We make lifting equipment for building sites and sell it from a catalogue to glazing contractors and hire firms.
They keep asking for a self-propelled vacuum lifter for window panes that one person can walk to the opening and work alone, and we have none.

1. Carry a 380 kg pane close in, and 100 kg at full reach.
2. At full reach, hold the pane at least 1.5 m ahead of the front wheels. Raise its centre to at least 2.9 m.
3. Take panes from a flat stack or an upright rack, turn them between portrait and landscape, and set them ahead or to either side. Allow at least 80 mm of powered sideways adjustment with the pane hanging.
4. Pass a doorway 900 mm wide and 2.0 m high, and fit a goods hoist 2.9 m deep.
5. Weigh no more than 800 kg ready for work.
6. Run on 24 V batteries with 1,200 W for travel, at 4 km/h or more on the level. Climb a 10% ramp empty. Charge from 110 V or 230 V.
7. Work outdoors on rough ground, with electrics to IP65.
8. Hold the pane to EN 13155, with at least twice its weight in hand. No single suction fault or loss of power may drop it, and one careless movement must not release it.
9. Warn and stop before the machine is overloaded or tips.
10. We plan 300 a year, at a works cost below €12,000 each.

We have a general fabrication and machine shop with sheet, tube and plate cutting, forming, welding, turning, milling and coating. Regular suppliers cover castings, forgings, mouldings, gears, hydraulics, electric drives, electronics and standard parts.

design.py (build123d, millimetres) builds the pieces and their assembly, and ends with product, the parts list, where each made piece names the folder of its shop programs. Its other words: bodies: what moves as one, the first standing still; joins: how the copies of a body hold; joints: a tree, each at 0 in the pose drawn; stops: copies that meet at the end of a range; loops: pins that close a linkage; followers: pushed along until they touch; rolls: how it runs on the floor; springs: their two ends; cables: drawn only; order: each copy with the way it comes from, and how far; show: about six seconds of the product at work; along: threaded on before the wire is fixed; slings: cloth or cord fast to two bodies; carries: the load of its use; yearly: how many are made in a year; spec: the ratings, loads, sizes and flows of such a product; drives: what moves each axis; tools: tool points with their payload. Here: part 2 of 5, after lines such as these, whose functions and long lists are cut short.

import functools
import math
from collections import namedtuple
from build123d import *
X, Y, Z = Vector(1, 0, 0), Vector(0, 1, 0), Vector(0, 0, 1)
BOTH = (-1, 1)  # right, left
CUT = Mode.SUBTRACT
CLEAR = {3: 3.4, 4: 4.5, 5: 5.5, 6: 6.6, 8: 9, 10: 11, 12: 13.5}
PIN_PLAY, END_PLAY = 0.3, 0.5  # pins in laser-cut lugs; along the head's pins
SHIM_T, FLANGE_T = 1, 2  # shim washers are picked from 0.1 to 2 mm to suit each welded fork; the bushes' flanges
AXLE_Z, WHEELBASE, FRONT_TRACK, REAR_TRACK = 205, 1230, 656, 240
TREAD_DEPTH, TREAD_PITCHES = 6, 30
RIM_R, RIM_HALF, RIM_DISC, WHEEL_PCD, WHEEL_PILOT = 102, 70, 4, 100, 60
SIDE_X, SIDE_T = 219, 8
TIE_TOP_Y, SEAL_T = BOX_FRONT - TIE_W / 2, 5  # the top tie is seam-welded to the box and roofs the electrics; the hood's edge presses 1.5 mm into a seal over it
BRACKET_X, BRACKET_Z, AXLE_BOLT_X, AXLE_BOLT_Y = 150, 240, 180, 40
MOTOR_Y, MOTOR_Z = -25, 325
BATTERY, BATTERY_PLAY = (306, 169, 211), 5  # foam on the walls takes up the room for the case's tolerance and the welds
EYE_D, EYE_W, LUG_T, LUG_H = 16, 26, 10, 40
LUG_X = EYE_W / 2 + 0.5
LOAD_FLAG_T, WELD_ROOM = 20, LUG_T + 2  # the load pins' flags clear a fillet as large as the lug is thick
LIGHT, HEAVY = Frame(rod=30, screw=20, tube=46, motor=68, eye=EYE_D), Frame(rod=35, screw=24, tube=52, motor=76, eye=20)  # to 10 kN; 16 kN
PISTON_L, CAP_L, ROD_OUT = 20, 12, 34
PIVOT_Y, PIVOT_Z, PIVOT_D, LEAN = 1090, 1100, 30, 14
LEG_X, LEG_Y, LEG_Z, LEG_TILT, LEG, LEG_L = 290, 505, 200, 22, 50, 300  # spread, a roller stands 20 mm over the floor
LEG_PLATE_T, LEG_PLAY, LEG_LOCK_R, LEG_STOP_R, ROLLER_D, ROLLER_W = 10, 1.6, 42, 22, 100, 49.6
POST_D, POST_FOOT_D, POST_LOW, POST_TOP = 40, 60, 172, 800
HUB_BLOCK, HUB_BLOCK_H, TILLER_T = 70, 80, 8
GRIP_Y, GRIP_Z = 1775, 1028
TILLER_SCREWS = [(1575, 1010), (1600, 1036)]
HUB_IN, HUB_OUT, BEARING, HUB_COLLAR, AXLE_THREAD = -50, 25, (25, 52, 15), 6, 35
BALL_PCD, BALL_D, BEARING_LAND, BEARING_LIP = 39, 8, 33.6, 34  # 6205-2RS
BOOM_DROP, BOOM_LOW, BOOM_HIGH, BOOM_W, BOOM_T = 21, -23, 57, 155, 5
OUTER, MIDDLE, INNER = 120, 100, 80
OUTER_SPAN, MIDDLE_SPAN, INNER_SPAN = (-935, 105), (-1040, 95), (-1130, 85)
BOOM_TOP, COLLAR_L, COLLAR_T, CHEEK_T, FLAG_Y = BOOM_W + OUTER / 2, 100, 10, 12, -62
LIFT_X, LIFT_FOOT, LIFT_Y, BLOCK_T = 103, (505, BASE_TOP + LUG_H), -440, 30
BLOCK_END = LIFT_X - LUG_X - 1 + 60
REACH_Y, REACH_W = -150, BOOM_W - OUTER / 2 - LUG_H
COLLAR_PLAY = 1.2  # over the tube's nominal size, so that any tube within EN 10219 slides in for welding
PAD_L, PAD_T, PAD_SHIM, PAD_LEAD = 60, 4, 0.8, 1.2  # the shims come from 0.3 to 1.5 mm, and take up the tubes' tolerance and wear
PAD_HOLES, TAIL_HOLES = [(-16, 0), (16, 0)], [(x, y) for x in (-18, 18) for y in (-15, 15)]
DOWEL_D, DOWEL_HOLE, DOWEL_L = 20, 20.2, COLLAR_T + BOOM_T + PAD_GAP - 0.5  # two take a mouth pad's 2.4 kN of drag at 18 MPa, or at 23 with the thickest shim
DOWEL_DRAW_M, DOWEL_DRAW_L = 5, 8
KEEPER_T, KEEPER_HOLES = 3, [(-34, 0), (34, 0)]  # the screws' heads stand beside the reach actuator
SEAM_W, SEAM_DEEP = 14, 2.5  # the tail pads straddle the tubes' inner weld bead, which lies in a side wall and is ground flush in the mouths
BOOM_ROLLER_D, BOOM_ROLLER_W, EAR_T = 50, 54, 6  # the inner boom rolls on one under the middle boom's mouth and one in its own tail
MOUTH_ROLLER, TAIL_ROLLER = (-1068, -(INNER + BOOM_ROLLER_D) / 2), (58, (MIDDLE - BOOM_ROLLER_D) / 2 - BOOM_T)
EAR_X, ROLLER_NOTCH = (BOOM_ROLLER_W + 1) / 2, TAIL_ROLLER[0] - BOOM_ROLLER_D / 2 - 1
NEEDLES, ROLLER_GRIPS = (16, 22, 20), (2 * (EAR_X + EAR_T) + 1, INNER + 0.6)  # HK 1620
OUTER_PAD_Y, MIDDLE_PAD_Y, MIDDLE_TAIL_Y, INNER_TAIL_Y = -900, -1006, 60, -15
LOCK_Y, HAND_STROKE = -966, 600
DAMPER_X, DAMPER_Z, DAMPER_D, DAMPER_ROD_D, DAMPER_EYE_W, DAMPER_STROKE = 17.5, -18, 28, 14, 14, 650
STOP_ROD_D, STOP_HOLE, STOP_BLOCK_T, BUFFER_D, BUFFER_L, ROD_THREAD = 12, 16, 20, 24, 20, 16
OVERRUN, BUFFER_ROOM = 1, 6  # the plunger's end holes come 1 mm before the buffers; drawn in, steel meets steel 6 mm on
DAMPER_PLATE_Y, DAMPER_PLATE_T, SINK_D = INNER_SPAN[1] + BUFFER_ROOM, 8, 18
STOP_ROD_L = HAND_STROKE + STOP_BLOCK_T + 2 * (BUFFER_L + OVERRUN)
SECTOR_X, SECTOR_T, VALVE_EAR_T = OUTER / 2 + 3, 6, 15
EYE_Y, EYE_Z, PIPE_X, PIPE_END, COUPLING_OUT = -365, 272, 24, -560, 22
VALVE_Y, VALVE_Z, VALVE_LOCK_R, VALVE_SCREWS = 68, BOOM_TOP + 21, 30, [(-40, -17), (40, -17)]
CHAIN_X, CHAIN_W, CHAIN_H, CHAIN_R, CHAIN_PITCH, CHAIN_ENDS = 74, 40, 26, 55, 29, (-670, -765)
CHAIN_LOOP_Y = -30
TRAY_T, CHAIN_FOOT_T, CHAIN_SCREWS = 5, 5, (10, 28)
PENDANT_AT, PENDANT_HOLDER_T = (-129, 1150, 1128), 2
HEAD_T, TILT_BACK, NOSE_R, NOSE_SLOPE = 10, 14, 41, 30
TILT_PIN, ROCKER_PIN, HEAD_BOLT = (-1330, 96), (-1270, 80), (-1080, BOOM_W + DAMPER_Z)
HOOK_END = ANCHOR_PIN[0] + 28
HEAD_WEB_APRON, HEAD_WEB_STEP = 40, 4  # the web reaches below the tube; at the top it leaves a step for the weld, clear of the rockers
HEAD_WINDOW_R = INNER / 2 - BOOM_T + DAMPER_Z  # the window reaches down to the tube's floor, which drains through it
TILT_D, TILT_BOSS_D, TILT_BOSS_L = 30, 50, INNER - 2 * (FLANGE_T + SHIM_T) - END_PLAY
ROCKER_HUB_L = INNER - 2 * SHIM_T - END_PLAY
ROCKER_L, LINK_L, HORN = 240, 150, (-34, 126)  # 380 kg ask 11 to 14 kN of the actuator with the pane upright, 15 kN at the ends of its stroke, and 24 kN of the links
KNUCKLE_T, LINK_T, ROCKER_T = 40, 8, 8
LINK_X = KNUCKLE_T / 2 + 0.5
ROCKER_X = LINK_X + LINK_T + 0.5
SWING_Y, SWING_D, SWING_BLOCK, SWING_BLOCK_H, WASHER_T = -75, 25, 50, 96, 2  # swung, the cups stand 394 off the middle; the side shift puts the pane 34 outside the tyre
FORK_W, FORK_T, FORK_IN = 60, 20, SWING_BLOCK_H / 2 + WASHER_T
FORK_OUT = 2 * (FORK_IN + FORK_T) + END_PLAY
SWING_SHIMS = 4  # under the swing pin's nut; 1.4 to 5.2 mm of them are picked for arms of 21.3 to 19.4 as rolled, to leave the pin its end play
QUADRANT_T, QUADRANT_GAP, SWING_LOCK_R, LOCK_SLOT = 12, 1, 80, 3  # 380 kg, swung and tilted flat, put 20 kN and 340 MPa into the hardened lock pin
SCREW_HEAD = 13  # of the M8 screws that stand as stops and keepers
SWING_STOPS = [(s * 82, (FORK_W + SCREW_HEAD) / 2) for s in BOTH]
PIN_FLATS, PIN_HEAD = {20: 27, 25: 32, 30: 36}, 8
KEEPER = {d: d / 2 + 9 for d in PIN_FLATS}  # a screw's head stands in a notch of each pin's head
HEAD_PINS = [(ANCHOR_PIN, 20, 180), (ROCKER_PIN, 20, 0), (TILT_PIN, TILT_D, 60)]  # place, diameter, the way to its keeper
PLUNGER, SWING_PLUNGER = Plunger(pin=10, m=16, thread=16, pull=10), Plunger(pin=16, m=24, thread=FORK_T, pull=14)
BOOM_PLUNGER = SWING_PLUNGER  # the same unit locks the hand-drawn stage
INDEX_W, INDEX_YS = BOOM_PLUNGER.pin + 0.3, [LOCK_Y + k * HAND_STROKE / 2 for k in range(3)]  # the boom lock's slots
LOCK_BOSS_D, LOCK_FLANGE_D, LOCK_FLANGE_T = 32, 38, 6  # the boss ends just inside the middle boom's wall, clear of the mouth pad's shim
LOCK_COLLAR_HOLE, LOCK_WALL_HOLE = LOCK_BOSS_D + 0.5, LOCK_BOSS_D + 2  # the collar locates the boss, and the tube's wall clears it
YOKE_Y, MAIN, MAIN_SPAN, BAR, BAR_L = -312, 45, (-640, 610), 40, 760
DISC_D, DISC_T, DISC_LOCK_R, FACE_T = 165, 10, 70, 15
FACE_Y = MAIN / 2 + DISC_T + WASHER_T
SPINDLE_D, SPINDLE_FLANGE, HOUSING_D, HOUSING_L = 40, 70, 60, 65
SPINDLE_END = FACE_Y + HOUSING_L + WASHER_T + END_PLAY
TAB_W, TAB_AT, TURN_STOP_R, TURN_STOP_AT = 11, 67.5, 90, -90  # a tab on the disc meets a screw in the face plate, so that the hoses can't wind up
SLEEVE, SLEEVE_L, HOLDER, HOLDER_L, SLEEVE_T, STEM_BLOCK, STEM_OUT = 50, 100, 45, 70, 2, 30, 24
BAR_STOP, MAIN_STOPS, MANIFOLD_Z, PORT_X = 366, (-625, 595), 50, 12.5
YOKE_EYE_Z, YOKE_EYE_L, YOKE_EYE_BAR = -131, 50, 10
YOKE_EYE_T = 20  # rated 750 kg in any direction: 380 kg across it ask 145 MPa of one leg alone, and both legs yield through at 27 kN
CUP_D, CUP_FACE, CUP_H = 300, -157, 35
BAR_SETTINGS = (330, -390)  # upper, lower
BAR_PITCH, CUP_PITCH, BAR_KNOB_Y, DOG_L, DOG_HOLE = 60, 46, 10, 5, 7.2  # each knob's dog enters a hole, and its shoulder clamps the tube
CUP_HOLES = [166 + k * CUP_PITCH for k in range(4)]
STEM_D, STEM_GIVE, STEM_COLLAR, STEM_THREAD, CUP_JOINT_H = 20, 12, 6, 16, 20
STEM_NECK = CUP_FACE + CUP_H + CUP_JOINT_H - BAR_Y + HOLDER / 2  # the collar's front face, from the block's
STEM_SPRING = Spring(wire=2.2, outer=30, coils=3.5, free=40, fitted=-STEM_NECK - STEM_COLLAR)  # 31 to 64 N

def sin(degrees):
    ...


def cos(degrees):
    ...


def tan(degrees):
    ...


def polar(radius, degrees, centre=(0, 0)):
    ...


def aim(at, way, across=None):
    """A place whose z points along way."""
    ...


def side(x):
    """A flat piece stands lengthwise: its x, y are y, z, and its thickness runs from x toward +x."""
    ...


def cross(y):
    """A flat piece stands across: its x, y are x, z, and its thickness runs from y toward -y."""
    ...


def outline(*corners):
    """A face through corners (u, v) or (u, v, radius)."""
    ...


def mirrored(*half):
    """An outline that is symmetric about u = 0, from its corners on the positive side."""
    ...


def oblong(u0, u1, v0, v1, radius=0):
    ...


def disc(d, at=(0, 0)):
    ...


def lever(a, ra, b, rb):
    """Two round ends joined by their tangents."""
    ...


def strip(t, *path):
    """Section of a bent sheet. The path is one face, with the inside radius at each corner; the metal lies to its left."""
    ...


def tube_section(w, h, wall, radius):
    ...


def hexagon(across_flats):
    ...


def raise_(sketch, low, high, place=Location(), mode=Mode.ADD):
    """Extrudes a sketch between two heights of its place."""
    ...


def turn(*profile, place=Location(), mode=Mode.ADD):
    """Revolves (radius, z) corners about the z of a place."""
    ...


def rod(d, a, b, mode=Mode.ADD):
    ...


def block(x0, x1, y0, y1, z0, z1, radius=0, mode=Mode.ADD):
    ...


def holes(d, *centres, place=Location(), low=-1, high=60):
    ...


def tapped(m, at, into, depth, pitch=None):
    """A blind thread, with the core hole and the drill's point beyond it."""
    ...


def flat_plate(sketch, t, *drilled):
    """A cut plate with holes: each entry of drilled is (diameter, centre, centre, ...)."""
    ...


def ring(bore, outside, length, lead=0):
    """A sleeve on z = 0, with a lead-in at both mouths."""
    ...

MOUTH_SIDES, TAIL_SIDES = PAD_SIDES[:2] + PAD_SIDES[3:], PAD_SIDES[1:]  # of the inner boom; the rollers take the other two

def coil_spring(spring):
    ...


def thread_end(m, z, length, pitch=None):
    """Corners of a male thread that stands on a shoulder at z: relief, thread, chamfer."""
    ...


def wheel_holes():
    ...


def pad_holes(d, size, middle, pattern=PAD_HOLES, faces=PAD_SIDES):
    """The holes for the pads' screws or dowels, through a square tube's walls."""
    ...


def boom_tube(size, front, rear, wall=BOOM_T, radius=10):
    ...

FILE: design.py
def make_middle_boom():
    with BuildPart() as tube:
        boom_tube(MIDDLE, *MIDDLE_SPAN)
        pad_holes(DOWEL_HOLE, MIDDLE, MIDDLE_PAD_Y, faces=MOUTH_SIDES)
        pad_holes(4, MIDDLE, MIDDLE_TAIL_Y, TAIL_HOLES)
        holes(LOCK_WALL_HOLE, (LOCK_Y, 0), place=side(0), low=-60, high=0)
    return tube.part


def make_inner_boom():
    with BuildPart() as tube:
        boom_tube(INNER, *INNER_SPAN)
        pad_holes(4, INNER, INNER_TAIL_Y, TAIL_HOLES, TAIL_SIDES)
        block(-EAR_X, EAR_X, ROLLER_NOTCH, INNER_SPAN[1] + 20, INNER / 2 - BOOM_T - 1, INNER / 2, 5, CUT)  # the tail roller stands in this notch
        holes(16, TAIL_ROLLER, place=side(0), low=-60)
        holes(CLEAR[12], (HEAD_BOLT[0], HEAD_BOLT[1] - BOOM_W), place=side(0), low=-60)
        for y in INDEX_YS:  # the slots stand upright, so that the pin drops in at whatever height the rollers carry the tube
            raise_(lever((y, -LOCK_SLOT / 2), INDEX_W / 2, (y, LOCK_SLOT / 2), INDEX_W / 2), -60, 0, side(0), CUT)
    return tube.part


def collar_on(tube, mouth):
    """It is clamped against the tube's underside, which bears the load; the play lies above and to both sides."""
    boom_tube(tube + 2 * COLLAR_T, mouth, mouth + COLLAR_L, COLLAR_T, 20)
    half = (tube + COLLAR_PLAY) / 2
    raise_(oblong(-half, half, -tube / 2, tube / 2 + COLLAR_PLAY, 10 + COLLAR_PLAY / 2), 0, COLLAR_L, cross(mouth + COLLAR_L), CUT)


def make_outer_collar():
    with BuildPart() as collar:
        collar_on(OUTER, OUTER_SPAN[0])
        pad_holes(DOWEL_HOLE, OUTER + 2 * COLLAR_T, OUTER_PAD_Y)
        pad_holes(8, OUTER + 2 * COLLAR_T, OUTER_PAD_Y, KEEPER_HOLES)
    return collar.part


def make_middle_collar():
    with BuildPart() as collar:
        collar_on(MIDDLE, MIDDLE_SPAN[0])
        pad_holes(DOWEL_HOLE, MIDDLE + 2 * COLLAR_T, MIDDLE_PAD_Y, faces=MOUTH_SIDES)
        pad_holes(8, MIDDLE + 2 * COLLAR_T, MIDDLE_PAD_Y, KEEPER_HOLES, MOUTH_SIDES)
        holes(LOCK_COLLAR_HOLE, (LOCK_Y, 0), place=side(0), low=-70, high=0)
    return collar.part


def make_lock_boss():
    """Passes the middle collar and the tube's wall, and is welded round its flange. It holds the boom plunger's body over the whole thread."""
    bore, r, flange, end = BOOM_PLUNGER.m / 2, LOCK_BOSS_D / 2, LOCK_FLANGE_D / 2, -BOOM_PLUNGER.thread
    with BuildPart() as boss:  # M24 x 2
        turn((bore, 0), (flange - 0.5, 0), (flange, -0.5), (flange, -LOCK_FLANGE_T), (r, -LOCK_FLANGE_T), (r, end + 1), (r - 1, end), (bore, end))
    return boss.part


def pad_outline(tube):
    return oblong(10 - tube / 2, tube / 2 - 10, -PAD_L / 2, PAD_L / 2, 4)


@functools.cache
def mouth_pad(tube):
    """Slides into a tube's mouth; two dowels stand in its holes."""
    with BuildPart() as pad:
        raise_(pad_outline(tube), 0, PAD_T)
        chamfer(pad.edges().group_by(Axis.Z)[-1], PAD_LEAD)
        holes(DOWEL_D + PIN_PLAY, *PAD_HOLES)
    return pad.part


@functools.cache
def tail_pad(tube):
    with BuildPart() as pad:
        raise_(pad_outline(tube), 0, PAD_T)
        chamfer(pad.edges().group_by(Axis.Z)[-1], PAD_LEAD)
        block(-SEAM_W / 2, SEAM_W / 2, -PAD_L, PAD_L, PAD_T - SEAM_DEEP, PAD_T, mode=CUT)
        for centre in TAIL_HOLES:
            turn((0, 0), (2.25, 0), (2.25, PAD_T - 3.25), (5.5, PAD_T), (0, PAD_T), place=Pos(*centre), mode=CUT)
    return pad.part


@functools.cache
def pad_shim(tube):
    return flat_plate(pad_outline(tube), PAD_SHIM, (DOWEL_D + PIN_PLAY, *PAD_HOLES), (CLEAR[4], *TAIL_HOLES))


@functools.cache
def make_pad_dowel():
    """Passes collar, wall, shim and pad. It is of the pads' own plastic, so it may touch the sliding tube and wear with them.
    Where the walls are thin, its nose is faced off when the shims are picked. The thread is for drawing it out."""
    r = DOWEL_D / 2
    with BuildPart() as dowel:
        turn((0, 0), (r - 0.3, 0), (r, 0.3), (r, DOWEL_L), (0, DOWEL_L))
        tapped(DOWEL_DRAW_M, (0, 0, DOWEL_L), -Z, DOWEL_DRAW_L)
    return dowel.part


@functools.cache
def make_dowel_keeper():
    return flat_plate(oblong(-43, 43, -13, 13, 8), KEEPER_T, (CLEAR[8], *KEEPER_HOLES))


def make_wide_shim():
    return pad_shim(MIDDLE)


def make_narrow_shim():
    return pad_shim(INNER)


def make_wide_mouth_pad():
    return mouth_pad(MIDDLE)


def make_narrow_mouth_pad():
    return mouth_pad(INNER)


def make_wide_tail_pad():
    return tail_pad(MIDDLE)


def make_narrow_tail_pad():
    return tail_pad(INNER)


@functools.cache
def make_boom_roller():
    r, w, seat, deep = BOOM_ROLLER_D / 2, BOOM_ROLLER_W, NEEDLES[1] / 2 - 0.012, NEEDLES[2] + 1
    half = [(9, deep), (seat, deep), (seat, 0.5), (seat + 0.5, 0), (r - 1, 0), (r, 1)]
    with BuildPart() as roller:  # N6 seats for two needle bearings, each pressed home on a shoulder
        turn(*half, *[(radius, w - z) for radius, z in half[::-1]])
    return roller.part


def make_roller_ear():
    """Welded under the middle collar and against its face."""
    (y, z), mouth, under = MOUTH_ROLLER, MIDDLE_SPAN[0], -MIDDLE / 2 - COLLAR_T
    shape = outline((y - 20, z - 20, 18), (mouth, z - 20, 20), (mouth + 45, under - 8, 4), (mouth + 45, under), (mouth, under), (mouth, z + 20), (y - 20, z + 20, 18))
    return flat_plate(shape, EAR_T, (16, MOUTH_ROLLER))


def make_stop_block():
    """Welded into the lower left corner of the inner boom's tail. It runs along the stop rod, from one buffer to the other."""
    wall, top = INNER / 2 - BOOM_T, TAIL_ROLLER[1] - BOOM_ROLLER_D / 2 - 2
    shape = outline((0, -wall), (wall - 5, -wall), (wall, 5 - wall), (wall, top), (0, top))
    return flat_plate(shape, STOP_BLOCK_T, (STOP_HOLE, (DAMPER_X, DAMPER_Z)))


def make_stop_rod():
    with BuildPart() as bar:
        raise_(disc(STOP_ROD_D), 0, STOP_ROD_L)
        tapped(8, (0, 0, 0), Z, ROD_THREAD)
        tapped(8, (0, 0, STOP_ROD_L), -Z, ROD_THREAD)
    return bar.part


def make_damper_plate():
    """Welded into the lower half of the middle boom's tail; water drains past its corners. The damper's rod and the stop rod are screwed to it from behind."""
    wall = MIDDLE / 2 - BOOM_T
    with BuildPart() as plate:
        raise_(mirrored((wall - 8, -wall), (wall, 8 - wall), (wall, 0)), 0, DAMPER_PLATE_T)
        for s in BOTH:
            turn((0, 0), (SINK_D / 2, 0), (CLEAR[8] / 2, (SINK_D - CLEAR[8]) / 2), (CLEAR[8] / 2, DAMPER_PLATE_T), (0, DAMPER_PLATE_T), place=Pos(s * DAMPER_X, DAMPER_Z), mode=CUT)
    return plate.part


def make_boom_end():
    return flat_plate(oblong(-OUTER / 2, OUTER / 2, -OUTER / 2, OUTER / 2, 10), 6)


def make_boom_cheek():
    shape = outline((80, 168, 8), (-330, 160, 8), (-330, 105, 8), (-30, -82, 68), (118, -52, 68))
    return flat_plate(shape, CHEEK_T, (PIVOT_D + PIN_PLAY, (0, 0)), (10, (FLAG_Y, 0)), (30, (REACH_Y, REACH_W)))  # way in for the reach actuator's pin


def make_boom_eye():
    with BuildPart() as eye:
        raise_(lever((0, EYE_Z), 45, (0, BOOM_TOP - 10), 39), 0, 12)
        block(-50, 50, BOOM_TOP - 60, BOOM_TOP, 0, 12, mode=CUT)
        holes(48, (0, EYE_Z + 2))
        holes(12.4, *[(s * PIPE_X, VALVE_Z) for s in BOTH])
    return eye.part


def make_lift_block():
    """The rod's eye hangs in the notch, on a shoulder screw."""
    wall, outer, low = OUTER / 2, BLOCK_END, BOOM_W - 20
    shape = outline((wall, BOOM_W - 48), (wall + 8, BOOM_W - 48), (wall + 16, low), (LIFT_X - LUG_X - 1, low), (LIFT_X - LUG_X - 1, BOOM_W + 24, 6), (LIFT_X + LUG_X + 1, BOOM_W + 24, 6),
                    (LIFT_X + LUG_X + 1, low), (outer, low), (outer, BOOM_W + 33), (outer - 27, BOOM_TOP), (wall, BOOM_TOP))
    with BuildPart() as lug:
        raise_(shape, -BLOCK_T / 2, BLOCK_T / 2)
        holes(EYE_D + 0.1, (BOOM_W, 0), place=side(0), low=LIFT_X, high=outer)
        holes(12, (BOOM_W, 0), place=side(0), low=wall, high=outer)
    return lug.part


def make_saddle_strap():
    return flat_plate(oblong(-LIFT_X - 20, 38, -BLOCK_T / 2, BLOCK_T / 2), 10)


def make_valve_ear():
    """Stands on the left cheek; the lever's sector passes between it and the boom."""
    y = VALVE_Y + VALVE_LOCK_R
    shape = outline((y - 56, 135, 5), (y - 16, 135, 5), (y + 16, 205, 30), (y + 16, VALVE_Z + 17, 14), (y - 16, VALVE_Z + 17, 14), (y - 16, 215, 30), (y - 56, 165, 5))
    return flat_plate(shape, VALVE_EAR_T, (PLUNGER.m, (y, VALVE_Z)))  # M16 x 1.5


def make_chain_tray():
    return flat_plate(oblong(CHAIN_X - 31, CHAIN_X + 31, CHAIN_ENDS[0] - 10, 0, 5), TRAY_T, (5, *[(CHAIN_X, CHAIN_ENDS[0] + y) for y in CHAIN_SCREWS]))


def make_chain_bracket():
    shape = outline((INNER / 2 + HEAD_T, CHAIN_ENDS[1] - 5), (CHAIN_X + 25, CHAIN_ENDS[1] - 5, 6), (CHAIN_X + 25, CHAIN_ENDS[1] + 45, 6), (INNER / 2 + HEAD_T, CHAIN_ENDS[1] + 45))
    return flat_plate(shape, TRAY_T, (5, *[(CHAIN_X, CHAIN_ENDS[1] + y) for y in CHAIN_SCREWS]))


def make_vacuum_pipe():
    return ring(9, 12, VALVE_Y - 11 - PIPE_END)  # M12 x 1 at z = 0, sealed into the valve


def make_pivot_pin():
    r, half = PIVOT_D / 2, OUTER / 2 + CHEEK_T
    with BuildPart() as pin:
        turn((0, -half - 32), (r - 1, -half - 32), (r, -half - 31), (r, half + 1), (r - 2, half + 3), (0, half + 3))
        tapped(10, (0, 0, -half - 32), Z, 20)
    return pin.part


def make_pin_flag():
    return flat_plate(lever((0, 0), 26, (FLAG_Y, 0), 15), 6, (PIVOT_D + 0.2, (0, 0)), (CLEAR[10], (FLAG_Y, 0)))


def make_holder_lug():
    top = PENDANT_AT[2] - PIVOT_Z
    return flat_plate(outline((-30, top), (-18, -18, 12), (18, -18, 12), (70, top)), 6, (CLEAR[10], (0, 0)))


def make_pendant_holder():
    """The pendant slides in from the rear, under two lips."""
    with BuildPart() as holder:
        raise_(strip(PENDANT_HOLDER_T, (-28, 31), (-42, 31, 2), (-42, 0, 2), (42, 0, 2), (42, 31, 2), (28, 31)), -108, 108, cross(0))
    return holder.part


# ---------------------------------------------------------------- head


def keepers():
    return [polar(KEEPER[d], heading, pin) for pin, d, heading in HEAD_PINS]


def make_head_plate():
    rear, low, knee = MIDDLE_SPAN[0] - BUFFER_ROOM, TILT_PIN[1] - NOSE_R, 336
    apex = TILT_PIN[0] - NOSE_R / tan(NOSE_SLOPE / 2)
    shape = outline((HOOK_END, 342, 20), (apex + (knee - low) / tan(NOSE_SLOPE), knee, 70), (apex, low, NOSE_R), (rear, low, 15), (rear, 262, 30), (HOOK_END, 284, 20))
    return flat_plate(shape, HEAD_T, *[(d, pin) for pin, d, _ in HEAD_PINS], (CLEAR[12], HEAD_BOLT), (8, *keepers()))


def make_head_tie():
    return flat_plate(oblong(-INNER / 2, INNER / 2, 290, 338), 6)


def make_head_web():
    """Welded on the inner boom's mouth and to both head plates, it keeps the tube square under a swung pane. Damper, sleeves and stop rod go in through its window."""
    window = lever((-DAMPER_X, DAMPER_Z), HEAD_WINDOW_R, (DAMPER_X, DAMPER_Z), HEAD_WINDOW_R)
    return flat_plate(oblong(-INNER / 2, INNER / 2, -INNER / 2 - HEAD_WEB_APRON, INNER / 2 - HEAD_WEB_STEP) - window, HEAD_T)


def make_anchor_boss():
    return ring(HEAVY.eye, 30, INNER / 2 - LUG_X, 0.5)


def make_rocker():
    """It is hooked round the tilt boss, which it meets with the head tilted fully forward."""
    knee, boss = (32, 62), (-19.5, 59)
    shape = lever((0, 0), 26, knee, 26) + lever(knee, 26, (0, ROCKER_L), 21) - disc(TILT_BOSS_D + 6, boss)
    return flat_plate(shape, ROCKER_T, (36.2, (0, 0)), (20 + PIN_PLAY, (0, ROCKER_L)))


def make_rocker_hub():
    return ring(23, 36, ROCKER_HUB_L, 0.5)


def make_tilt_link():
    return flat_plate(lever((0, 0), 22, (0, LINK_L), 22), LINK_T, (23, (0, 0), (0, LINK_L)))


def make_knuckle():
    """Its x is the head's y, its y the head's z. The swing block is welded to its nose, and the fork's end passes in the notch above."""
    nose, back = SWING_Y + SWING_BLOCK / 2, SWING_Y + FORK_W / 2 + 3
    shape = lever((0, 0), 38, HORN, 22) + oblong(nose, 0, -38, 44) - outline((-90, 44), (back, 44, 4), (back, 80, 12), (-90, 140))
    with BuildPart() as knuckle:
        raise_(shape, -KNUCKLE_T / 2, KNUCKLE_T / 2)
        holes(TILT_BOSS_D + PIN_PLAY, (0, 0), low=-KNUCKLE_T)
        holes(20.1, HORN, low=-KNUCKLE_T)
    return knuckle.part


def make_tilt_boss():
    return ring(TILT_D + 4, TILT_BOSS_D, TILT_BOSS_L, 1)


def make_swing_block():
    half, top, seat = SWING_BLOCK / 2, SWING_BLOCK_H / 2, (SWING_D + 3) / 2
    with BuildPart() as bearing:
        block(-half, half, -half, half, -top, top)
        turn((0, -top), (seat + 1, -top), (seat, 1 - top), (seat, top - 1), (seat + 1, top), (0, top), mode=CUT)
    return bearing.part


def make_quadrant():
    """It grips the swing block on three sides. Its holes are long toward the middle, so that the lock pin bears no part of the fork's sag."""
    r, half, hole = SWING_LOCK_R + 20, SWING_BLOCK / 2, (SWING_PLUNGER.pin + PIN_PLAY) / 2
    with BuildPart() as quadrant:
        raise_(disc(2 * r), 0, QUADRANT_T)
        block(-r, r, 0, r, 0, QUADRANT_T, mode=CUT)
        raise_(mirrored((r, 0), (r, 47, 10), (70, 47, 10), (62, half, 6)), 0, QUADRANT_T)
        block(-half - PIN_PLAY, half + PIN_PLAY, -half, r, 0, QUADRANT_T, mode=CUT)
        for k in range(5):
            raise_(lever((SWING_LOCK_R - LOCK_SLOT / 2, 0), hole, (SWING_LOCK_R + LOCK_SLOT / 2, 0), hole), 0, QUADRANT_T, Rot(0, 0, -45 * k), CUT)
        holes(8, *SWING_STOPS)
    return quadrant.part


def fork_plate(*drilled):
    reach = YOKE_Y + FACE_Y + FACE_T - SWING_Y
    return flat_plate(disc(FORK_W) + oblong(-FORK_W / 2, FORK_W / 2, reach, 0), FORK_T, (SWING_D, (0, 0)), *drilled)


def make_upper_fork():
    return fork_plate((SWING_PLUNGER.m, (0, -SWING_LOCK_R)), (8, (0, -KEEPER[SWING_D])))  # M24 x 2


def make_lower_fork():
    return fork_plate()


def make_face_plate():
    top, lobe = FORK_IN + FORK_T + 6, DISC_LOCK_R + 19
    shape = outline((-42, -top, 12), (0, -TURN_STOP_R - 16, 14), (42, -top, 12), (lobe, -14, 15), (lobe, 14, 15), (42, top, 12), (-42, top, 12))
    return flat_plate(shape, FACE_T, (HOUSING_D + PIN_PLAY, (0, 0)), (PLUNGER.m, (DISC_LOCK_R, 0)), (8, polar(TURN_STOP_R, TURN_STOP_AT)))  # M16 x 1.5


def make_spindle_housing():
    return ring(SPINDLE_D + 4, HOUSING_D, HOUSING_L, 1)


@functools.cache
def headed_pin(d, grip, m):
    """Hexagon head under z = 0. The nut is drawn tight on the shoulder, so it can't pinch the fork."""
    r = d / 2 - 0.03
    with BuildPart() as pin:
        raise_(hexagon(PIN_FLATS[d]) - disc(SCREW_HEAD + 2 * PIN_PLAY, (-KEEPER[d], 0)), -PIN_HEAD, 0)
        turn((0, 0), (r, 0), (r, grip - 0.5), (r - 0.5, grip), *thread_end(m, grip, m + 8), (0, grip + m + 8))
    return pin.part


@functools.cache
def clip_pin(d, grip):
    """Head under z = 0, and a groove for a DIN 471 ring at the other end."""
    r, head, (groove, width) = d / 2 - 0.03, d / 2 + 3, GROOVES[d]
    end = grip + width + 2.5
    with BuildPart() as pin:
        turn((0, -3), (head - 0.5, -3), (head, -2.5), (head, 0), (r, 0), (r, grip), (groove / 2, grip), (groove / 2, grip + width), (r, grip + width), (r, end - 0.5), (r - 0.5, end), (0, end))
    return pin.part


GROOVES = {16: (15.2, 1.1), 20: (19, 1.3)}  # DIN 471: diameter, width
LUG_HALF, LEG_HALF, HEAD_HALF = LUG_X + LUG_T, (LEG + LEG_PLAY) / 2 + LEG_PLATE_T, INNER / 2 + HEAD_T
LUG_GRIP, LEG_GRIP, HEAD_GRIP = 2 * LUG_HALF + 1, 2 * LEG_HALF + 1, 2 * HEAD_HALF + 1  # each pin is 1 mm longer than its welded fork is wide
ROD_GRIP, HORN_GRIP, SWING_GRIP = 2 * (ROCKER_X + ROCKER_T) + 0.4, 2 * (LINK_X + LINK_T) + 0.4, FORK_OUT + SWING_SHIMS * SHIM_T + END_PLAY


def make_actuator_pin():
    return clip_pin(EYE_D, LUG_GRIP)


def make_leg_pin():
    return clip_pin(EYE_D, LEG_GRIP)


def make_rocker_pin():
    """The tilt actuator's anchor has the same pin."""
    return headed_pin(20, HEAD_GRIP, 16)


def make_tilt_pin():
    return headed_pin(TILT_D, HEAD_GRIP, 20)


def make_swing_pin():
    return headed_pin(SWING_D, SWING_GRIP, 20)


def make_spindle():
    """Its flange is welded into the index disc. A bolt through it draws the cap on its end, and leaves the journal its end play."""
    r, flange, end = SPINDLE_D / 2 - 0.02, SPINDLE_FLANGE / 2, SPINDLE_END - MAIN / 2
    with BuildPart() as spindle:
        turn((10.5, 0), (flange, 0), (flange, DISC_T), (r + 1, DISC_T), (r, DISC_T + 1), (r, end - 1), (r - 1, end), (10.5, end))
    return spindle.part


def make_rod_pin():
    return clip_pin(20, ROD_GRIP)


def make_horn_pin():
    return clip_pin(20, HORN_GRIP)


# ---------------------------------------------------------------- yoke


def make_main_tube():
    with BuildPart() as tube:
        raise_(tube_section(MAIN, MAIN, 4, 6), *MAIN_SPAN)
        holes(21, (0, 0), place=cross(0), low=-MAIN)
        holes(CLEAR[6], *[(0, z) for z in MAIN_STOPS], place=side(0), low=-MAIN)
        holes(4, *[(0, MANIFOLD_Z + s * 17) for s in BOTH], place=side(0), low=0)
        holes(DOG_HOLE, *[(BAR_KNOB_Y, BAR_SETTINGS[0] + k * BAR_PITCH) for k in range(-3, 4)], place=side(0), low=-MAIN, high=0)
        holes(DOG_HOLE, *[(BAR_KNOB_Y, BAR_SETTINGS[1] + k * BAR_PITCH) for k in range(-2, 4)], place=side(0), low=0)
    return tube.part


def make_index_disc():
    with BuildPart() as plate:
        raise_(disc(DISC_D), 0, DISC_T)
        raise_(oblong(0, TURN_STOP_R + 6, -TAB_W / 2, TAB_W / 2, 2), 0, DISC_T, Rot(0, 0, TAB_AT))
        holes(SPINDLE_FLANGE + PIN_PLAY, (0, 0))
        for k in range(8):
            raise_(lever((DISC_LOCK_R, 0), PLUNGER.pin / 2 + 0.15, (DISC_D, 0), PLUNGER.pin / 2 + 0.15), 0, DISC_T, Rot(0, 0, 45 * k), CUT)
    return plate.part


def make_yoke_eye():
    """A safety strap for the pane hooks into it, by a 2 t shackle with a 16 mm pin. It is welded all round."""
    low, high = YOKE_EYE_BAR, YOKE_EYE_L - YOKE_EYE_BAR
    shape = outline((0, 0), (43, 0, 12), (28, YOKE_EYE_L, 12), (0, YOKE_EYE_L)) - outline((8, low, 4), (29, low, 4), (20, high, 4), (8, high, 4))
    return flat_plate(shape, YOKE_EYE_T)

def make_bar_sleeve():
    with BuildPart() as sleeve:
        raise_(tube_section(SLEEVE, SLEEVE, SLEEVE_T, 4), -SLEEVE_L / 2, SLEEVE_L / 2)
        holes(CLEAR[10], (BAR_KNOB_Y, 0), place=side(0), low=-SLEEVE, high=0)
    return sleeve.part


def make_crossbar():
    with BuildPart() as bar:
        raise_(tube_section(BAR, BAR, 3, 5), -BAR_L / 2, BAR_L / 2, side(0))
        holes(CLEAR[6], *[(s * BAR_STOP, 0) for s in BOTH], low=-BAR)
        holes(DOG_HOLE, *[(s * x, 0) for s in BOTH for x in CUP_HOLES], low=-BAR, high=0)
    return bar.part


def make_holder_sleeve():
    with BuildPart() as sleeve:
        raise_(tube_section(HOLDER, HOLDER, SLEEVE_T, 4), -HOLDER_L / 2, HOLDER_L / 2, side(0))
        holes(CLEAR[10], (0, 0), low=-HOLDER, high=0)
    return sleeve.part


def make_stem_block():
    half = STEM_BLOCK / 2
    with BuildPart() as seat:
        block(-half, half, -half, half, -HOLDER / 2, HOLDER / 2)
        holes(STEM_D + 3, (0, 0), low=-HOLDER)
    return seat.part


def make_cup_stem():
    """z = 0 at the block's front face, +z to the rear. It slides in the block against its spring until the shoulder meets; both ports are set with thread sealant."""
    r, rear, collar = STEM_D / 2 - 0.02, HOLDER + STEM_OUT, STEM_NECK + STEM_COLLAR
    front = [(radius, STEM_NECK - z) for radius, z in thread_end(20, 0, STEM_THREAD, 1.5)]
    port = [(5, rear), (5, rear - 10), (4.5, rear - 10)]  # M10 x 1
    with BuildPart() as stem:
        turn((4.5, STEM_NECK - STEM_THREAD), *front[::-1], (12.5, STEM_NECK), (12.5, -STEM_GIVE), (r, -STEM_GIVE), (r, rear - 1.1), (8.9, rear), *port)
        raise_(hexagon(32) - disc(STEM_D), STEM_NECK, collar)
    return stem.part


def make_stem_spring():
    return coil_spring(STEM_SPRING)


# ---------------------------------------------------------------- bought: standard parts


def socket_screw(m, length, head, high, key, button=False):
    crown = [(head / 2, high * 0.2), (head * 0.42, high * 0.62), (head * 0.27, high)] if button else [(head / 2, high * 0.9), (head * 0.45, high)]
    with BuildPart() as screw:
        turn((0, -length), (m / 2 - 0.5, -length), (m / 2, 0.5 - length), (m / 2, 0), (head / 2, 0), *crown, (0, high))
        raise_(hexagon(key), high * 0.45, high, mode=CUT)
    return screw.part


@functools.cache
def cap_screw(m, length):
    return socket_screw(m, length, {3: 5.5, 4: 7, 5: 8.5, 6: 10, 8: 13}[m], m, {3: 2.5, 4: 3, 5: 4, 6: 5, 8: 6}[m])


@functools.cache
def button_screw(m, length):
    return socket_screw(m, length, {5: 9.5, 6: 10.5, 8: 14}[m], 0.55 * m, {5: 3, 6: 4, 8: 5}[m], button=True)


@functools.cache
def sunk_screw(m, length):
    with BuildPart() as screw:
        turn((0, -length), (0.4 * m, -length), (m / 2, 0.1 * m - length), (m / 2, -0.62 * m), (1.12 * m, 0), (0, 0))
        raise_(hexagon({4: 2.5, 8: 5}[m]), -0.4 * m, 0, mode=CUT)
    return screw.part


FLATS = {6: 10, 8: 13, 10: 16, 12: 18, 16: 24, 20: 30}


@functools.cache
def hex_bolt(m, length):
    with BuildPart() as bolt:
        raise_(hexagon(FLATS[m]), 0, {6: 4, 8: 5.3, 10: 6.4, 12: 7.5, 20: 12.5}[m])
        turn((0, -length), (m / 2 - 0.6, -length), (m / 2, 0.6 - length), (m / 2, 0), (0, 0))
    return bolt.part


@functools.cache
def nut(m, high, collar=0, flange=0):
    with BuildPart() as part:
        raise_(hexagon(FLATS[m]), 0, high)
        if collar:
            turn((0, high), (FLATS[m] * 0.47, high), (FLATS[m] * 0.4, high + collar), (0, high + collar))
        if flange:
            turn((0, 0), (flange / 2, 0), (flange / 2, m * 0.15), (FLATS[m] / 2 - 0.5, m * 0.3), (0, m * 0.3))
        holes(m, (0, 0))
    return part.part


@functools.cache
def shoulder_screw(length, thread):
    with BuildPart() as screw:
        turn((0, -length - thread), (6, -length - thread), (6, -length), (8, -length), (8, 0), (12, 0), (12, 10), (11, 11), (0, 11))
        raise_(hexagon(8), 5, 11, mode=CUT)
    return screw.part


@functools.cache
def bush(shaft, seat, length, flange=0):
    """A wrapped bush, which is oversize for its H7 seat; a flange lies under z = 0."""
    with BuildPart() as part:
        raise_(disc(seat + 0.04), 0, length)
        if flange:
            raise_(disc(flange), -FLANGE_T, 0)
        holes(shaft + 0.06, (0, 0), low=-3)
    return part.part


@functools.cache
def plunger_body(size):
    with BuildPart() as body:
        raise_(disc(size.m), -size.thread, 0)
        raise_(hexagon(size.m + 3), 0, 10)
        raise_(disc(size.m - 1), 10, size.pull + 12)
        holes(size.pin + 0.1, (0, 0), low=-size.thread)
        holes(size.pin + 3, (0, 0), low=2, high=5 + size.pull)
    return body.part


@functools.cache
def plunger_pin(size):
    r, tip, top = size.pin / 2, -size.thread - size.pull, size.pull + 12
    with BuildPart() as pin:
        turn((0, tip), (r - 1, tip), (r, tip + 1), (r, 2), (r + 1.3, 2), (r + 1.3, 5), (r, 5), (r, top), (r + 4, top), (r + 4, top + 14), (r + 10.5, top + 17), (r + 10.5, top + 23),
             (r + 6, top + 26), (0, top + 26))
    return pin.part


@functools.cache
def circlip(d):
    groove, width = GROOVES[d]
    return ring(groove, d + 5, width - 0.1)


def load_pin():
    """The flag on its head stands over the deck, so that the gauges keep their direction. It is stepped back round the lug's fillet weld."""
    with BuildPart() as pin:
        add(make_actuator_pin())
        raise_(disc(30) + oblong(-15, 15, PIN_PLAY - LUG_H, 0), -LOAD_FLAG_T, 0)
        block(-15, 15, -LUG_H, WELD_ROOM - LUG_H, -WELD_ROOM, 0, mode=CUT)
    return pin.part


def lock_pin():
    with BuildPart() as pin:
        turn((0, -83), (5, -83), (6, -82), (6, 0), (9, 0), (9, 12), (15, 20), (15, 26), (4, 26), (4, 30), (0, 30))
    return pin.part


def star_knob():
    """The stud's shoulder presses on z = 0, and its dog stands in a hole."""
    with BuildPart() as knob:
        turn((0, -DOG_L), (3, -DOG_L), (3.5, 0.5 - DOG_L), (3.5, 0), (4.5, 0), (5, 1), (5, 20), (10, 20), (10, 32), (25, 36), (25, 44), (21, 47), (0, 47))
        holes(16, *[polar(28.5, 60 * k) for k in range(6)], low=30)
    return knob.part


def hood_seal():
    with BuildPart() as seal:
        block(-SIDE_X - SIDE_T, SIDE_X + SIDE_T, -SEAL_T, 0, 0, 8)
    return seal.part


def battery_packing():
    """8 mm thick when free, and drawn nearly as it is squeezed."""
    with BuildPart() as packing:
        block(-60, 60, -20, 20, 0, BATTERY_PLAY + 1)
    return packing.part


def hub_bearing():
    """Inner and outer ring. The balls run in the inner ring's groove, and carry the wheel's side load."""
    bore, outside, width = BEARING
    with BuildPart() as inner:
        raise_(disc(BEARING_LAND) - disc(bore), 0, width)
        with Locations((0, 0, width / 2)):
            Torus(BALL_PCD / 2, BALL_D / 2 + 0.1, mode=CUT)
    with BuildPart() as outer:  # the balls and both seals are one with this ring
        raise_(disc(outside) - disc(BEARING_LIP), 0, width)
        with Locations((0, 0, width / 2)):
            Torus(BALL_PCD / 2, BALL_D / 2)
    return inner.part, outer.part


def v_ring():
    """It is stretched over the post, and its lip presses on z = 0 from below."""
    r = POST_FOOT_D / 2
    with BuildPart() as seal:
        turn((r - 0.5, -7), (r + 3, -7), (r + 3, -3), (r + 1.5, -2), (r + 5, -0.4), (r + 5, 0.3), (r + 3.5, 0.3), (r - 0.5, -1.5))
    return seal.part


@functools.cache
def tube_plug(size, wall, radius):
    with BuildPart() as plug:
        block(-size / 2, size / 2, -size / 2, size / 2, 0, 3, radius)
        block(wall - size / 2, size / 2 - wall, wall - size / 2, size / 2 - wall, -9, 0, radius - wall)
    return plug.part


@functools.cache
def gland():
    with BuildPart() as part:
        turn((0, -8), (8, -8), (8, 0), (7.6, 0), (7.6, 5.5), (10.6, 5.5), (10.6, 19), (7.6, 25), (0, 25))
        raise_(hexagon(19), 0, 3.5)
        holes(10, (0, 0), low=-9)
    return part.part


@functools.cache
def grommet(hole, wall):
    r = hole / 2
    with BuildPart() as part:
        turn((r - 2.5, -2), (r + 2, -2), (r + 2, 0), (r, 0), (r, wall), (r + 2, wall), (r + 2, wall + 2), (r - 2.5, wall + 2))
    return part.part


@functools.cache
def board_spacer():
    with BuildPart() as spacer:
        raise_(hexagon(5.5), 0, 10)
        raise_(disc(3), -3.4, 0)
        holes(3, (0, 0), low=3)
    return spacer.part


# ---------------------------------------------------------------- bought: wheels and drives


def tyre():
    """Turf tread: five rows of blocks, slanted left and right in turn."""
    crown = AXLE_Z - TREAD_DEPTH
    half = [(RIM_R, RIM_HALF), (118, RIM_HALF + 1), (150, 82, 40), (crown - 8, 76, 22), (crown, 30, 100)]
    with BuildPart() as part:
        turn(*half, *[(c[0], -c[1], *c[2:]) for c in half[::-1]])
        lugs = []
        for row, (z, top, lean) in enumerate([(-53, -5.5, -11), (-27, -1.8, -3), (0, -1.5, 0), (27, -1.8, 3), (53, -5.5, 11)]):
            hand = 1 if row % 2 else -1
            shape = outline(*[(hand * u, v) for u, v in ((-25, -11), (-1, -11), (5, -3), (17, -3), (25, 11), (1, 11), (-5, 3), (-17, 3))])
            lug = Solid.extrude(shape.face(), -11 * Z)
            seat = aim((AXLE_Z + top, 0, z), (cos(lean), 0, sin(lean)), Y)
            lugs += [lug.moved(Rot(0, 0, 360 * (k + row / 2) / TREAD_PITCHES) * seat) for k in range(TREAD_PITCHES)]
        add(lugs)
    return part.part


def rim():
    wall = RIM_R - 3
    half = [(RIM_R, RIM_HALF), (116, RIM_HALF), (116, RIM_HALF + 5), (wall + 3, RIM_HALF + 4), (wall, RIM_HALF - 4), (wall, 45), (88, 34), (86, 12)]
    with BuildPart() as part:
        turn(*half, (80, RIM_DISC), (WHEEL_PILOT / 2, RIM_DISC), (WHEEL_PILOT / 2, 0), (84, 0), *[(r, -z) for r, z in half[::-1]])
        turn((90, -32), (wall, -41), (wall, 41), (90, 32), mode=CUT)
        holes(CLEAR[12], *wheel_holes(), low=-1, high=RIM_DISC + 1)
        rod(7, (93, 0, 36), (84, 0, 62))  # filling valve
    return part.part


def transaxle_case():
    """About the axle's middle."""
    motor, end = (MOTOR_Y, MOTOR_Z - AXLE_Z), FRONT_TRACK / 2 - 28
    with BuildPart() as case:
        raise_(lever((0, 0), 82, motor, 66), -105, -25, side(0))
        raise_(lever((0, 0), 86, motor, 70), -69, -61, side(0))
        turn((0, -end), (36, -end), (36, 40 - end), (28, 50 - end), (28, -140), (50, -105), (50, -25), (28, 15), (28, end - 50), (36, end - 40), (36, end), (0, end), place=side(0))
        for s in BOTH:
            block(s * (AXLE_BOLT_X - 20), s * (AXLE_BOLT_X + 20), -54, 54, BRACKET_Z - AXLE_Z - 18, BRACKET_Z - AXLE_Z, 6)
            holes(CLEAR[10], *[(s * AXLE_BOLT_X, e * AXLE_BOLT_Y) for e in BOTH])
        holes(30.1, (0, 0), place=side(0), low=-end, high=end)
        holes(70, (0, 0), place=side(0), low=-95, high=-35)  # the differential's room
    return case.part


def traction_motor():
    with BuildPart() as motor:
        raise_(disc(116), 0, 130)
        for k in range(8):
            raise_(oblong(50, 62, -3, 3), 10, 120, Rot(0, 0, 45 * k))
        block(50, 84, -32, 32, 35, 95)  # terminal box
    return motor.part


def half_shaft(length):
    """z = 0 at the wheel's seat; its side gear runs in the differential."""
    with BuildPart() as shaft:
        turn((0, -length - 20), (26, -length - 20), (30, -length), (15, -length), (15, -27.7), (33, -27.7), (33, -14), (62, -14), (62, 0), (WHEEL_PILOT / 2 - 0.1, 0),
            (WHEEL_PILOT / 2 - 0.1, 9), (WHEEL_PILOT / 2 - 1, 10), (0, 10))
        holes(12, *wheel_holes(), low=-15)
    return shaft.part


def bore_start(closed, stroke):
    return closed - ROD_OUT - CAP_L - PISTON_L - stroke


def motor_axis(frame):
    return (frame.tube + frame.motor) / 2 + 15


def actuator_housing(closed, stroke, frame=LIGHT):
    """The rear eye is the origin, the rod points along z, and the motor lies toward +y. The lead screw is part of it."""
    start, foot, can, axis = bore_start(closed, stroke), frame.tube / 2 + 7, frame.motor / 2, motor_axis(frame)
    with BuildPart() as housing:
        raise_(lever((0, 0), frame.eye / 2 + 7, (0, 34), frame.eye / 2 + 9), -EYE_W / 2, EYE_W / 2, side(0))
        raise_(mirrored((foot, 2 - foot, 16), (can + 4, axis + can + 2, 30)), 32, 105)
        raise_(oblong(-can, can, axis - can, axis + can, can - 6), 105, 255)
        fillet(housing.edges().group_by(Axis.Z)[-1], 8)
        rod(16, (0, axis, 255), (0, axis, 262))  # cable outlet
        holes(frame.eye + 0.1, (0, 0), place=side(0), low=-20)
        if start < 105:
            raise_(disc(frame.rod + 6.2), start, 105, mode=CUT)
        raise_(disc(frame.screw), min(start, 105), start + stroke + PISTON_L)
    return housing.part


def actuator_tube(closed, stroke, frame=LIGHT):
    end, w, h = closed - ROD_OUT - CAP_L, frame.tube / 2, frame.tube / 2 + 2
    with BuildPart() as tube:
        block(-w, w, -h, h, 105, end, 7)
        for s in BOTH:
            for e in BOTH:  # the profile's grooves
                block(s * 7, s * 10, e * h, e * (h - 2), 105, end, mode=CUT)
                block(s * w, s * (w - 1), e * 12, e * 14, 105, end, mode=CUT)
        holes(frame.screw + 0.2, (0, 0), low=105, high=end)
        holes(frame.rod + 6.2, (0, 0), low=bore_start(closed, stroke), high=end)
    return tube.part


def actuator_cap(frame=LIGHT):
    w = frame.tube / 2 + 1
    with BuildPart() as cap:
        block(-w, w, -w - 2, w + 2, 0, CAP_L, 8)
        chamfer(cap.edges().group_by(Axis.Z)[-1], 3)
        holes(frame.rod + 0.1, (0, 0))
    return cap.part


def actuator_rod(closed, stroke, frame=LIGHT, width=EYE_W):
    """The front eye is the origin."""
    start, r, bore = bore_start(closed, stroke) - closed, frame.rod / 2, frame.screw / 2 + 0.1
    with BuildPart() as ram:
        turn((bore, start), (r + 3, start), (r + 3, start + PISTON_L), (r, start + PISTON_L), (r, -31), (r - 3, -28), (r - 3, -10), (0, -10), (0, -ROD_OUT), (bore, -ROD_OUT))
        raise_(disc(frame.eye + 15), -width / 2, width / 2, side(0))
        holes(frame.eye + 0.1, (0, 0), place=side(0), low=-30)
    return ram.part


def damper_body():
    """The eye is the origin, and the rod leaves along z. A floating piston behind the oil lets it work at any slope."""
    end = DAMPER_PLATE_Y - HEAD_BOLT[0] - 75
    with BuildPart() as body:
        raise_(disc(26), -DAMPER_EYE_W / 2, DAMPER_EYE_W / 2, side(0))
        rod(DAMPER_EYE_W - 2, (0, 0, 0), (0, 0, 25))
        turn((0, 25), (DAMPER_D / 2 - 2, 25), (DAMPER_D / 2, 27), (DAMPER_D / 2, end - 2), (DAMPER_D / 2 - 2, end), (0, end))
        holes(12.2, (0, 0), place=side(0), low=-DAMPER_EYE_W)
        holes(DAMPER_ROD_D + 0.1, (0, 0), low=end - DAMPER_STROKE - 50, high=end)
    return body.part


def damper_rod():
    """Its tapped end is the origin. The stroke has 25 mm to spare at each end, so that the buffers meet first."""
    with BuildPart() as bar:
        raise_(disc(DAMPER_ROD_D), 0, DAMPER_STROKE + 100)
        tapped(8, (0, 0, 0), Z, ROD_THREAD)
    return bar.part


def cable_chain():
    """Lower run, loop and upper run; z = 0 is the middle of the lower run."""
    h, w = CHAIN_H / 2, CHAIN_W / 2
    lower = [Pos(0, y, 0) for y in range(CHAIN_LOOP_Y - 14, CHAIN_ENDS[0] + 45, -CHAIN_PITCH)]
    loop = [Pos(0, CHAIN_LOOP_Y, CHAIN_R) * Rot(15 + 30 * k, 0, 0) * Pos(0, 0, -CHAIN_R) for k in range(6)]
    upper = [Pos(0, y, 2 * CHAIN_R) for y in range(CHAIN_LOOP_Y - 14, CHAIN_ENDS[1] + 45, -CHAIN_PITCH)]
    with BuildPart() as chain:
        for s in BOTH:
            band = side(s * (w - 2))
            raise_(disc(2 * (CHAIN_R + h)) - disc(2 * (CHAIN_R - h)) - oblong(-100, 0, -100, 100), -2, 2, band * Pos(CHAIN_LOOP_Y, CHAIN_R))
            for end, z in zip(CHAIN_ENDS, (0, 2 * CHAIN_R)):
                raise_(oblong(end, CHAIN_LOOP_Y, z - h, z + h), -2, 2, band)
        rungs = [Solid.make_box(CHAIN_W - 4, 13, 2.5, Plane((2 - w, -6.5, z))) for z in (0.5 - h, h - 3)]
        add([rung.moved(link) for link in lower + loop + upper for rung in rungs])
        for end, z in zip(CHAIN_ENDS, (0, 2 * CHAIN_R)):
            block(-w, w, end, end + 38, z - h, z - h + CHAIN_FOOT_T)
            holes(CLEAR[5], *[(0, end + y) for y in CHAIN_SCREWS], low=z - h, high=z)
    return chain.part


# ---------------------------------------------------------------- bought: tiller head, about the middle of the grips


def lofted(rows):
    """A body along y through rounded sections (y, half width, low, high, radius)."""
    return Solid.make_loft([(cross(y) * oblong(-half, half, low, high, radius)).face().outer_wire() for y, half, low, high, radius in rows])


TILLER_SPINE = [(-165, 41, -34, 30, 10), (-110, 43, -38, 46, 10), (-40, 43, -38, 53, 10), (20, 42, -36, 54, 10), (62, 41, -32, 52, 10)]
TILLER_WINGS = [(-166, 44, -20, 14, 10), (-140, 78, -26, 27, 14), (-105, 100, -28, 32, 16), (-65, 112, -28, 30, 16), (-34, 108, -24, 20, 14)]
BELLY_PAD = [(62, 42, -34, 53, 10), (80, 42, -34, 52, 12), (92, 39, -30, 46, 14), (97, 32, -22, 38, 14)]
ROCKERS = [Pos(s * 84, -72, 0) * Rot(0, 0, -s * 14) for s in BOTH]


@functools.cache
def tiller_shell():
    return lofted(TILLER_SPINE).fuse(lofted(TILLER_WINGS))


def tiller_housing():
    neck = HUB_BLOCK / 2
    with BuildPart() as housing:
        add(tiller_shell())
        for s in BOTH:
            block(s * neck, s * 120, -170, -152, -60, 60, mode=CUT)
        raise_(outline((-215, -34, 6), (-150, -34), (-150, 29), (-215, 20, 10)), -neck, neck, side(0))
        raise_(oblong(-33, 33, -52, -12, 4) - oblong(-32, 32, -51, -13, 3), 50, 60, mode=CUT)  # the display blank's seam
        for place in ROCKERS:
            raise_(oblong(-8, 8, -20, 20, 2), 22, 50, place, CUT)
        holes(16.2, (0, 0), place=side(0), low=-60)
        for s in BOTH:
            holes(8, *[(y - GRIP_Y, z - GRIP_Z) for y, z in TILLER_SCREWS], place=side(s * neck), low=-16, high=16)
    return housing.part


def grip_loop(s):
    with BuildPart() as grip:
        with BuildLine() as path:
            FilletPolyline((s * 72, 0, 0), (s * 218, -4, 0), (s * 165, -105, 0), (s * 62, -132, 0), radius=32)
        with BuildSketch(Plane(origin=path.wire() @ 0, z_dir=path.wire() % 0)):
            Circle(18)
        sweep(path=path.wire())
        add(lofted(TILLER_WINGS), mode=CUT)
    return grip.part


def throttle():
    with BuildPart() as wings:
        rod(16, (-44, 0, 0), (44, 0, 0))
        for s in BOTH:
            rod(46, (s * 43.6, 0, 0), (s * 70.5, 0, 0))
            for lean in (28, 128):
                paddle = outline((s * 43.6, 10), (s * 70, 10), (s * 72, 27, 5), (s * 98, 36, 6), (s * 96, 52, 6), (s * 43.6, 48, 4))
                raise_(paddle, -5, 5, Rot(-lean, 0, 0) * cross(0))
    return wings.part


def belly_pad():
    with BuildPart() as pad:
        add(lofted(BELLY_PAD))
        for z in (-8, 8, 24):
            raise_(lever((-20, z), 2, (20, z), 2), 0, 3, cross(98.2))
    return pad.part


def rocker_key():
    with BuildPart() as key:
        raise_(outline((-18, 22), (18, 22), (18, 35, 2), (0, 34), (-18, 39, 2)), -6, 6, side(0))
    return key.part


# ---------------------------------------------------------------- bought: vacuum parts


def cup_pad():
    """The lip lies on z = 0; rings of ribs bear the pane."""
    r = CUP_D / 2
    ribs = [corner for k in range(10) for corner in ((18 + 12 * k, 7), (19 + 12 * k, 4.5), (25 + 12 * k, 4.5), (26 + 12 * k, 7))]
    with BuildPart() as pad:
        turn((8, 7), *ribs, (138, 7), (r - 2, 0), (r, 0), (r, 3), (132, 15), (100, 21), (95, 21), (95, 13), (8, 13))
        starts = [16 if k % 3 == 0 else 54 for k in range(36)]
        add([Solid.make_box(136 - start, 2, 3, Plane((start, -1, 4))).rotate(Axis.Z, 10 * k) for k, start in enumerate(starts)], mode=CUT)
        holes(10, polar(76, 35), high=10)  # the side port, which is shut
    return pad.part


def cup_plate():
    with BuildPart() as plate:
        turn((4, 6), (8, 6), (8, 13), (95, 13), (95, 22), (38, 22), (38, 27), (17, 27), (17, CUP_H), (8, CUP_H), (8, CUP_H - 20), (4, CUP_H - 20))
        for k in range(6):
            raise_(disc(10, polar(54, 60 * k)), 22, 26)
    return plate.part


def cup_joint():
    """Stands on the cup's boss. Its rubber lets the cup lean 5 degrees to the pane, and is drawn rigid"""
    with BuildPart() as swivel:
        turn((4, -18), (7, -18), (8, -17), (8, 0), (17, 0), (17, 2), (20, 4), (20, 11), (17, 13), (17, CUP_JOINT_H), (10, CUP_JOINT_H), (10, 3), (4, 3))
        raise_(hexagon(36) - disc(30), 13, CUP_JOINT_H)
    return swivel.part


def inner_fitting(m, inside, through):
    """Screws onto the length of stud that stands inside the wall at z = 0; a 4 mm push-in port points to +x, and an 8 mm one to +z if it goes through."""
    with BuildPart() as fitting:
        raise_(hexagon(m + 5), 0, inside + 2)
        raise_(disc(14), inside + 2, 30 if through else 26)
        rod(10, (0, 0, 19), (14, 0, 19))
        holes(m, (0, 0), high=inside + 0.5)
        holes(6, (0, 0), high=31 if through else 22)
        rod(3, (0, 0, 19), (14, 0, 19), CUT)
    return fitting.part


def elbow(m, thread, flats, stand, d, length, bend, bore):
    """The thread points to -z, and the hose leaves toward +x, bend degrees off z."""
    knee = Vector(0, 0, stand)
    tail = Vector(sin(bend), 0, cos(bend))
    with BuildPart() as fitting:
        raise_(disc(m), -thread, 0)
        raise_(hexagon(flats), 0, 6)
        rod(d - 4, (0, 0, 6), knee)
        with Locations(knee):
            Sphere(d / 2 - 1)
        rod(d - 4.5, knee, knee + tail * length * 0.4)
        rod(d, knee + tail * length * 0.4, knee + tail * length)
        rod(bore, (0, 0, -thread), knee + Z * bore / 2, CUT)
        rod(bore - 1, knee, knee + tail * length, CUT)
    return fitting.part


@functools.cache
def gauge():
    with BuildPart() as case:
        turn((2, -14), (5, -14), (5, 0), (7, 0), (7, 18), (24, 18), (25, 38), (26, 38), (26, 44), (22, 44), (22, 42), (23, 42), (23, 40), (0, 40), (0, 10), (2, 10))
    return case.part


@functools.cache
def gauge_dial():
    with BuildPart() as dial:
        raise_(disc(46), 40, 42)
        for k in range(11):
            raise_(oblong(16, 21, -0.5, 0.5), 41.5, 42, Rot(0, 0, 27 * k - 45), CUT)
        raise_(lever((3, -3), 2, (-12, 12), 0.6), 42, 43)
    return dial.part
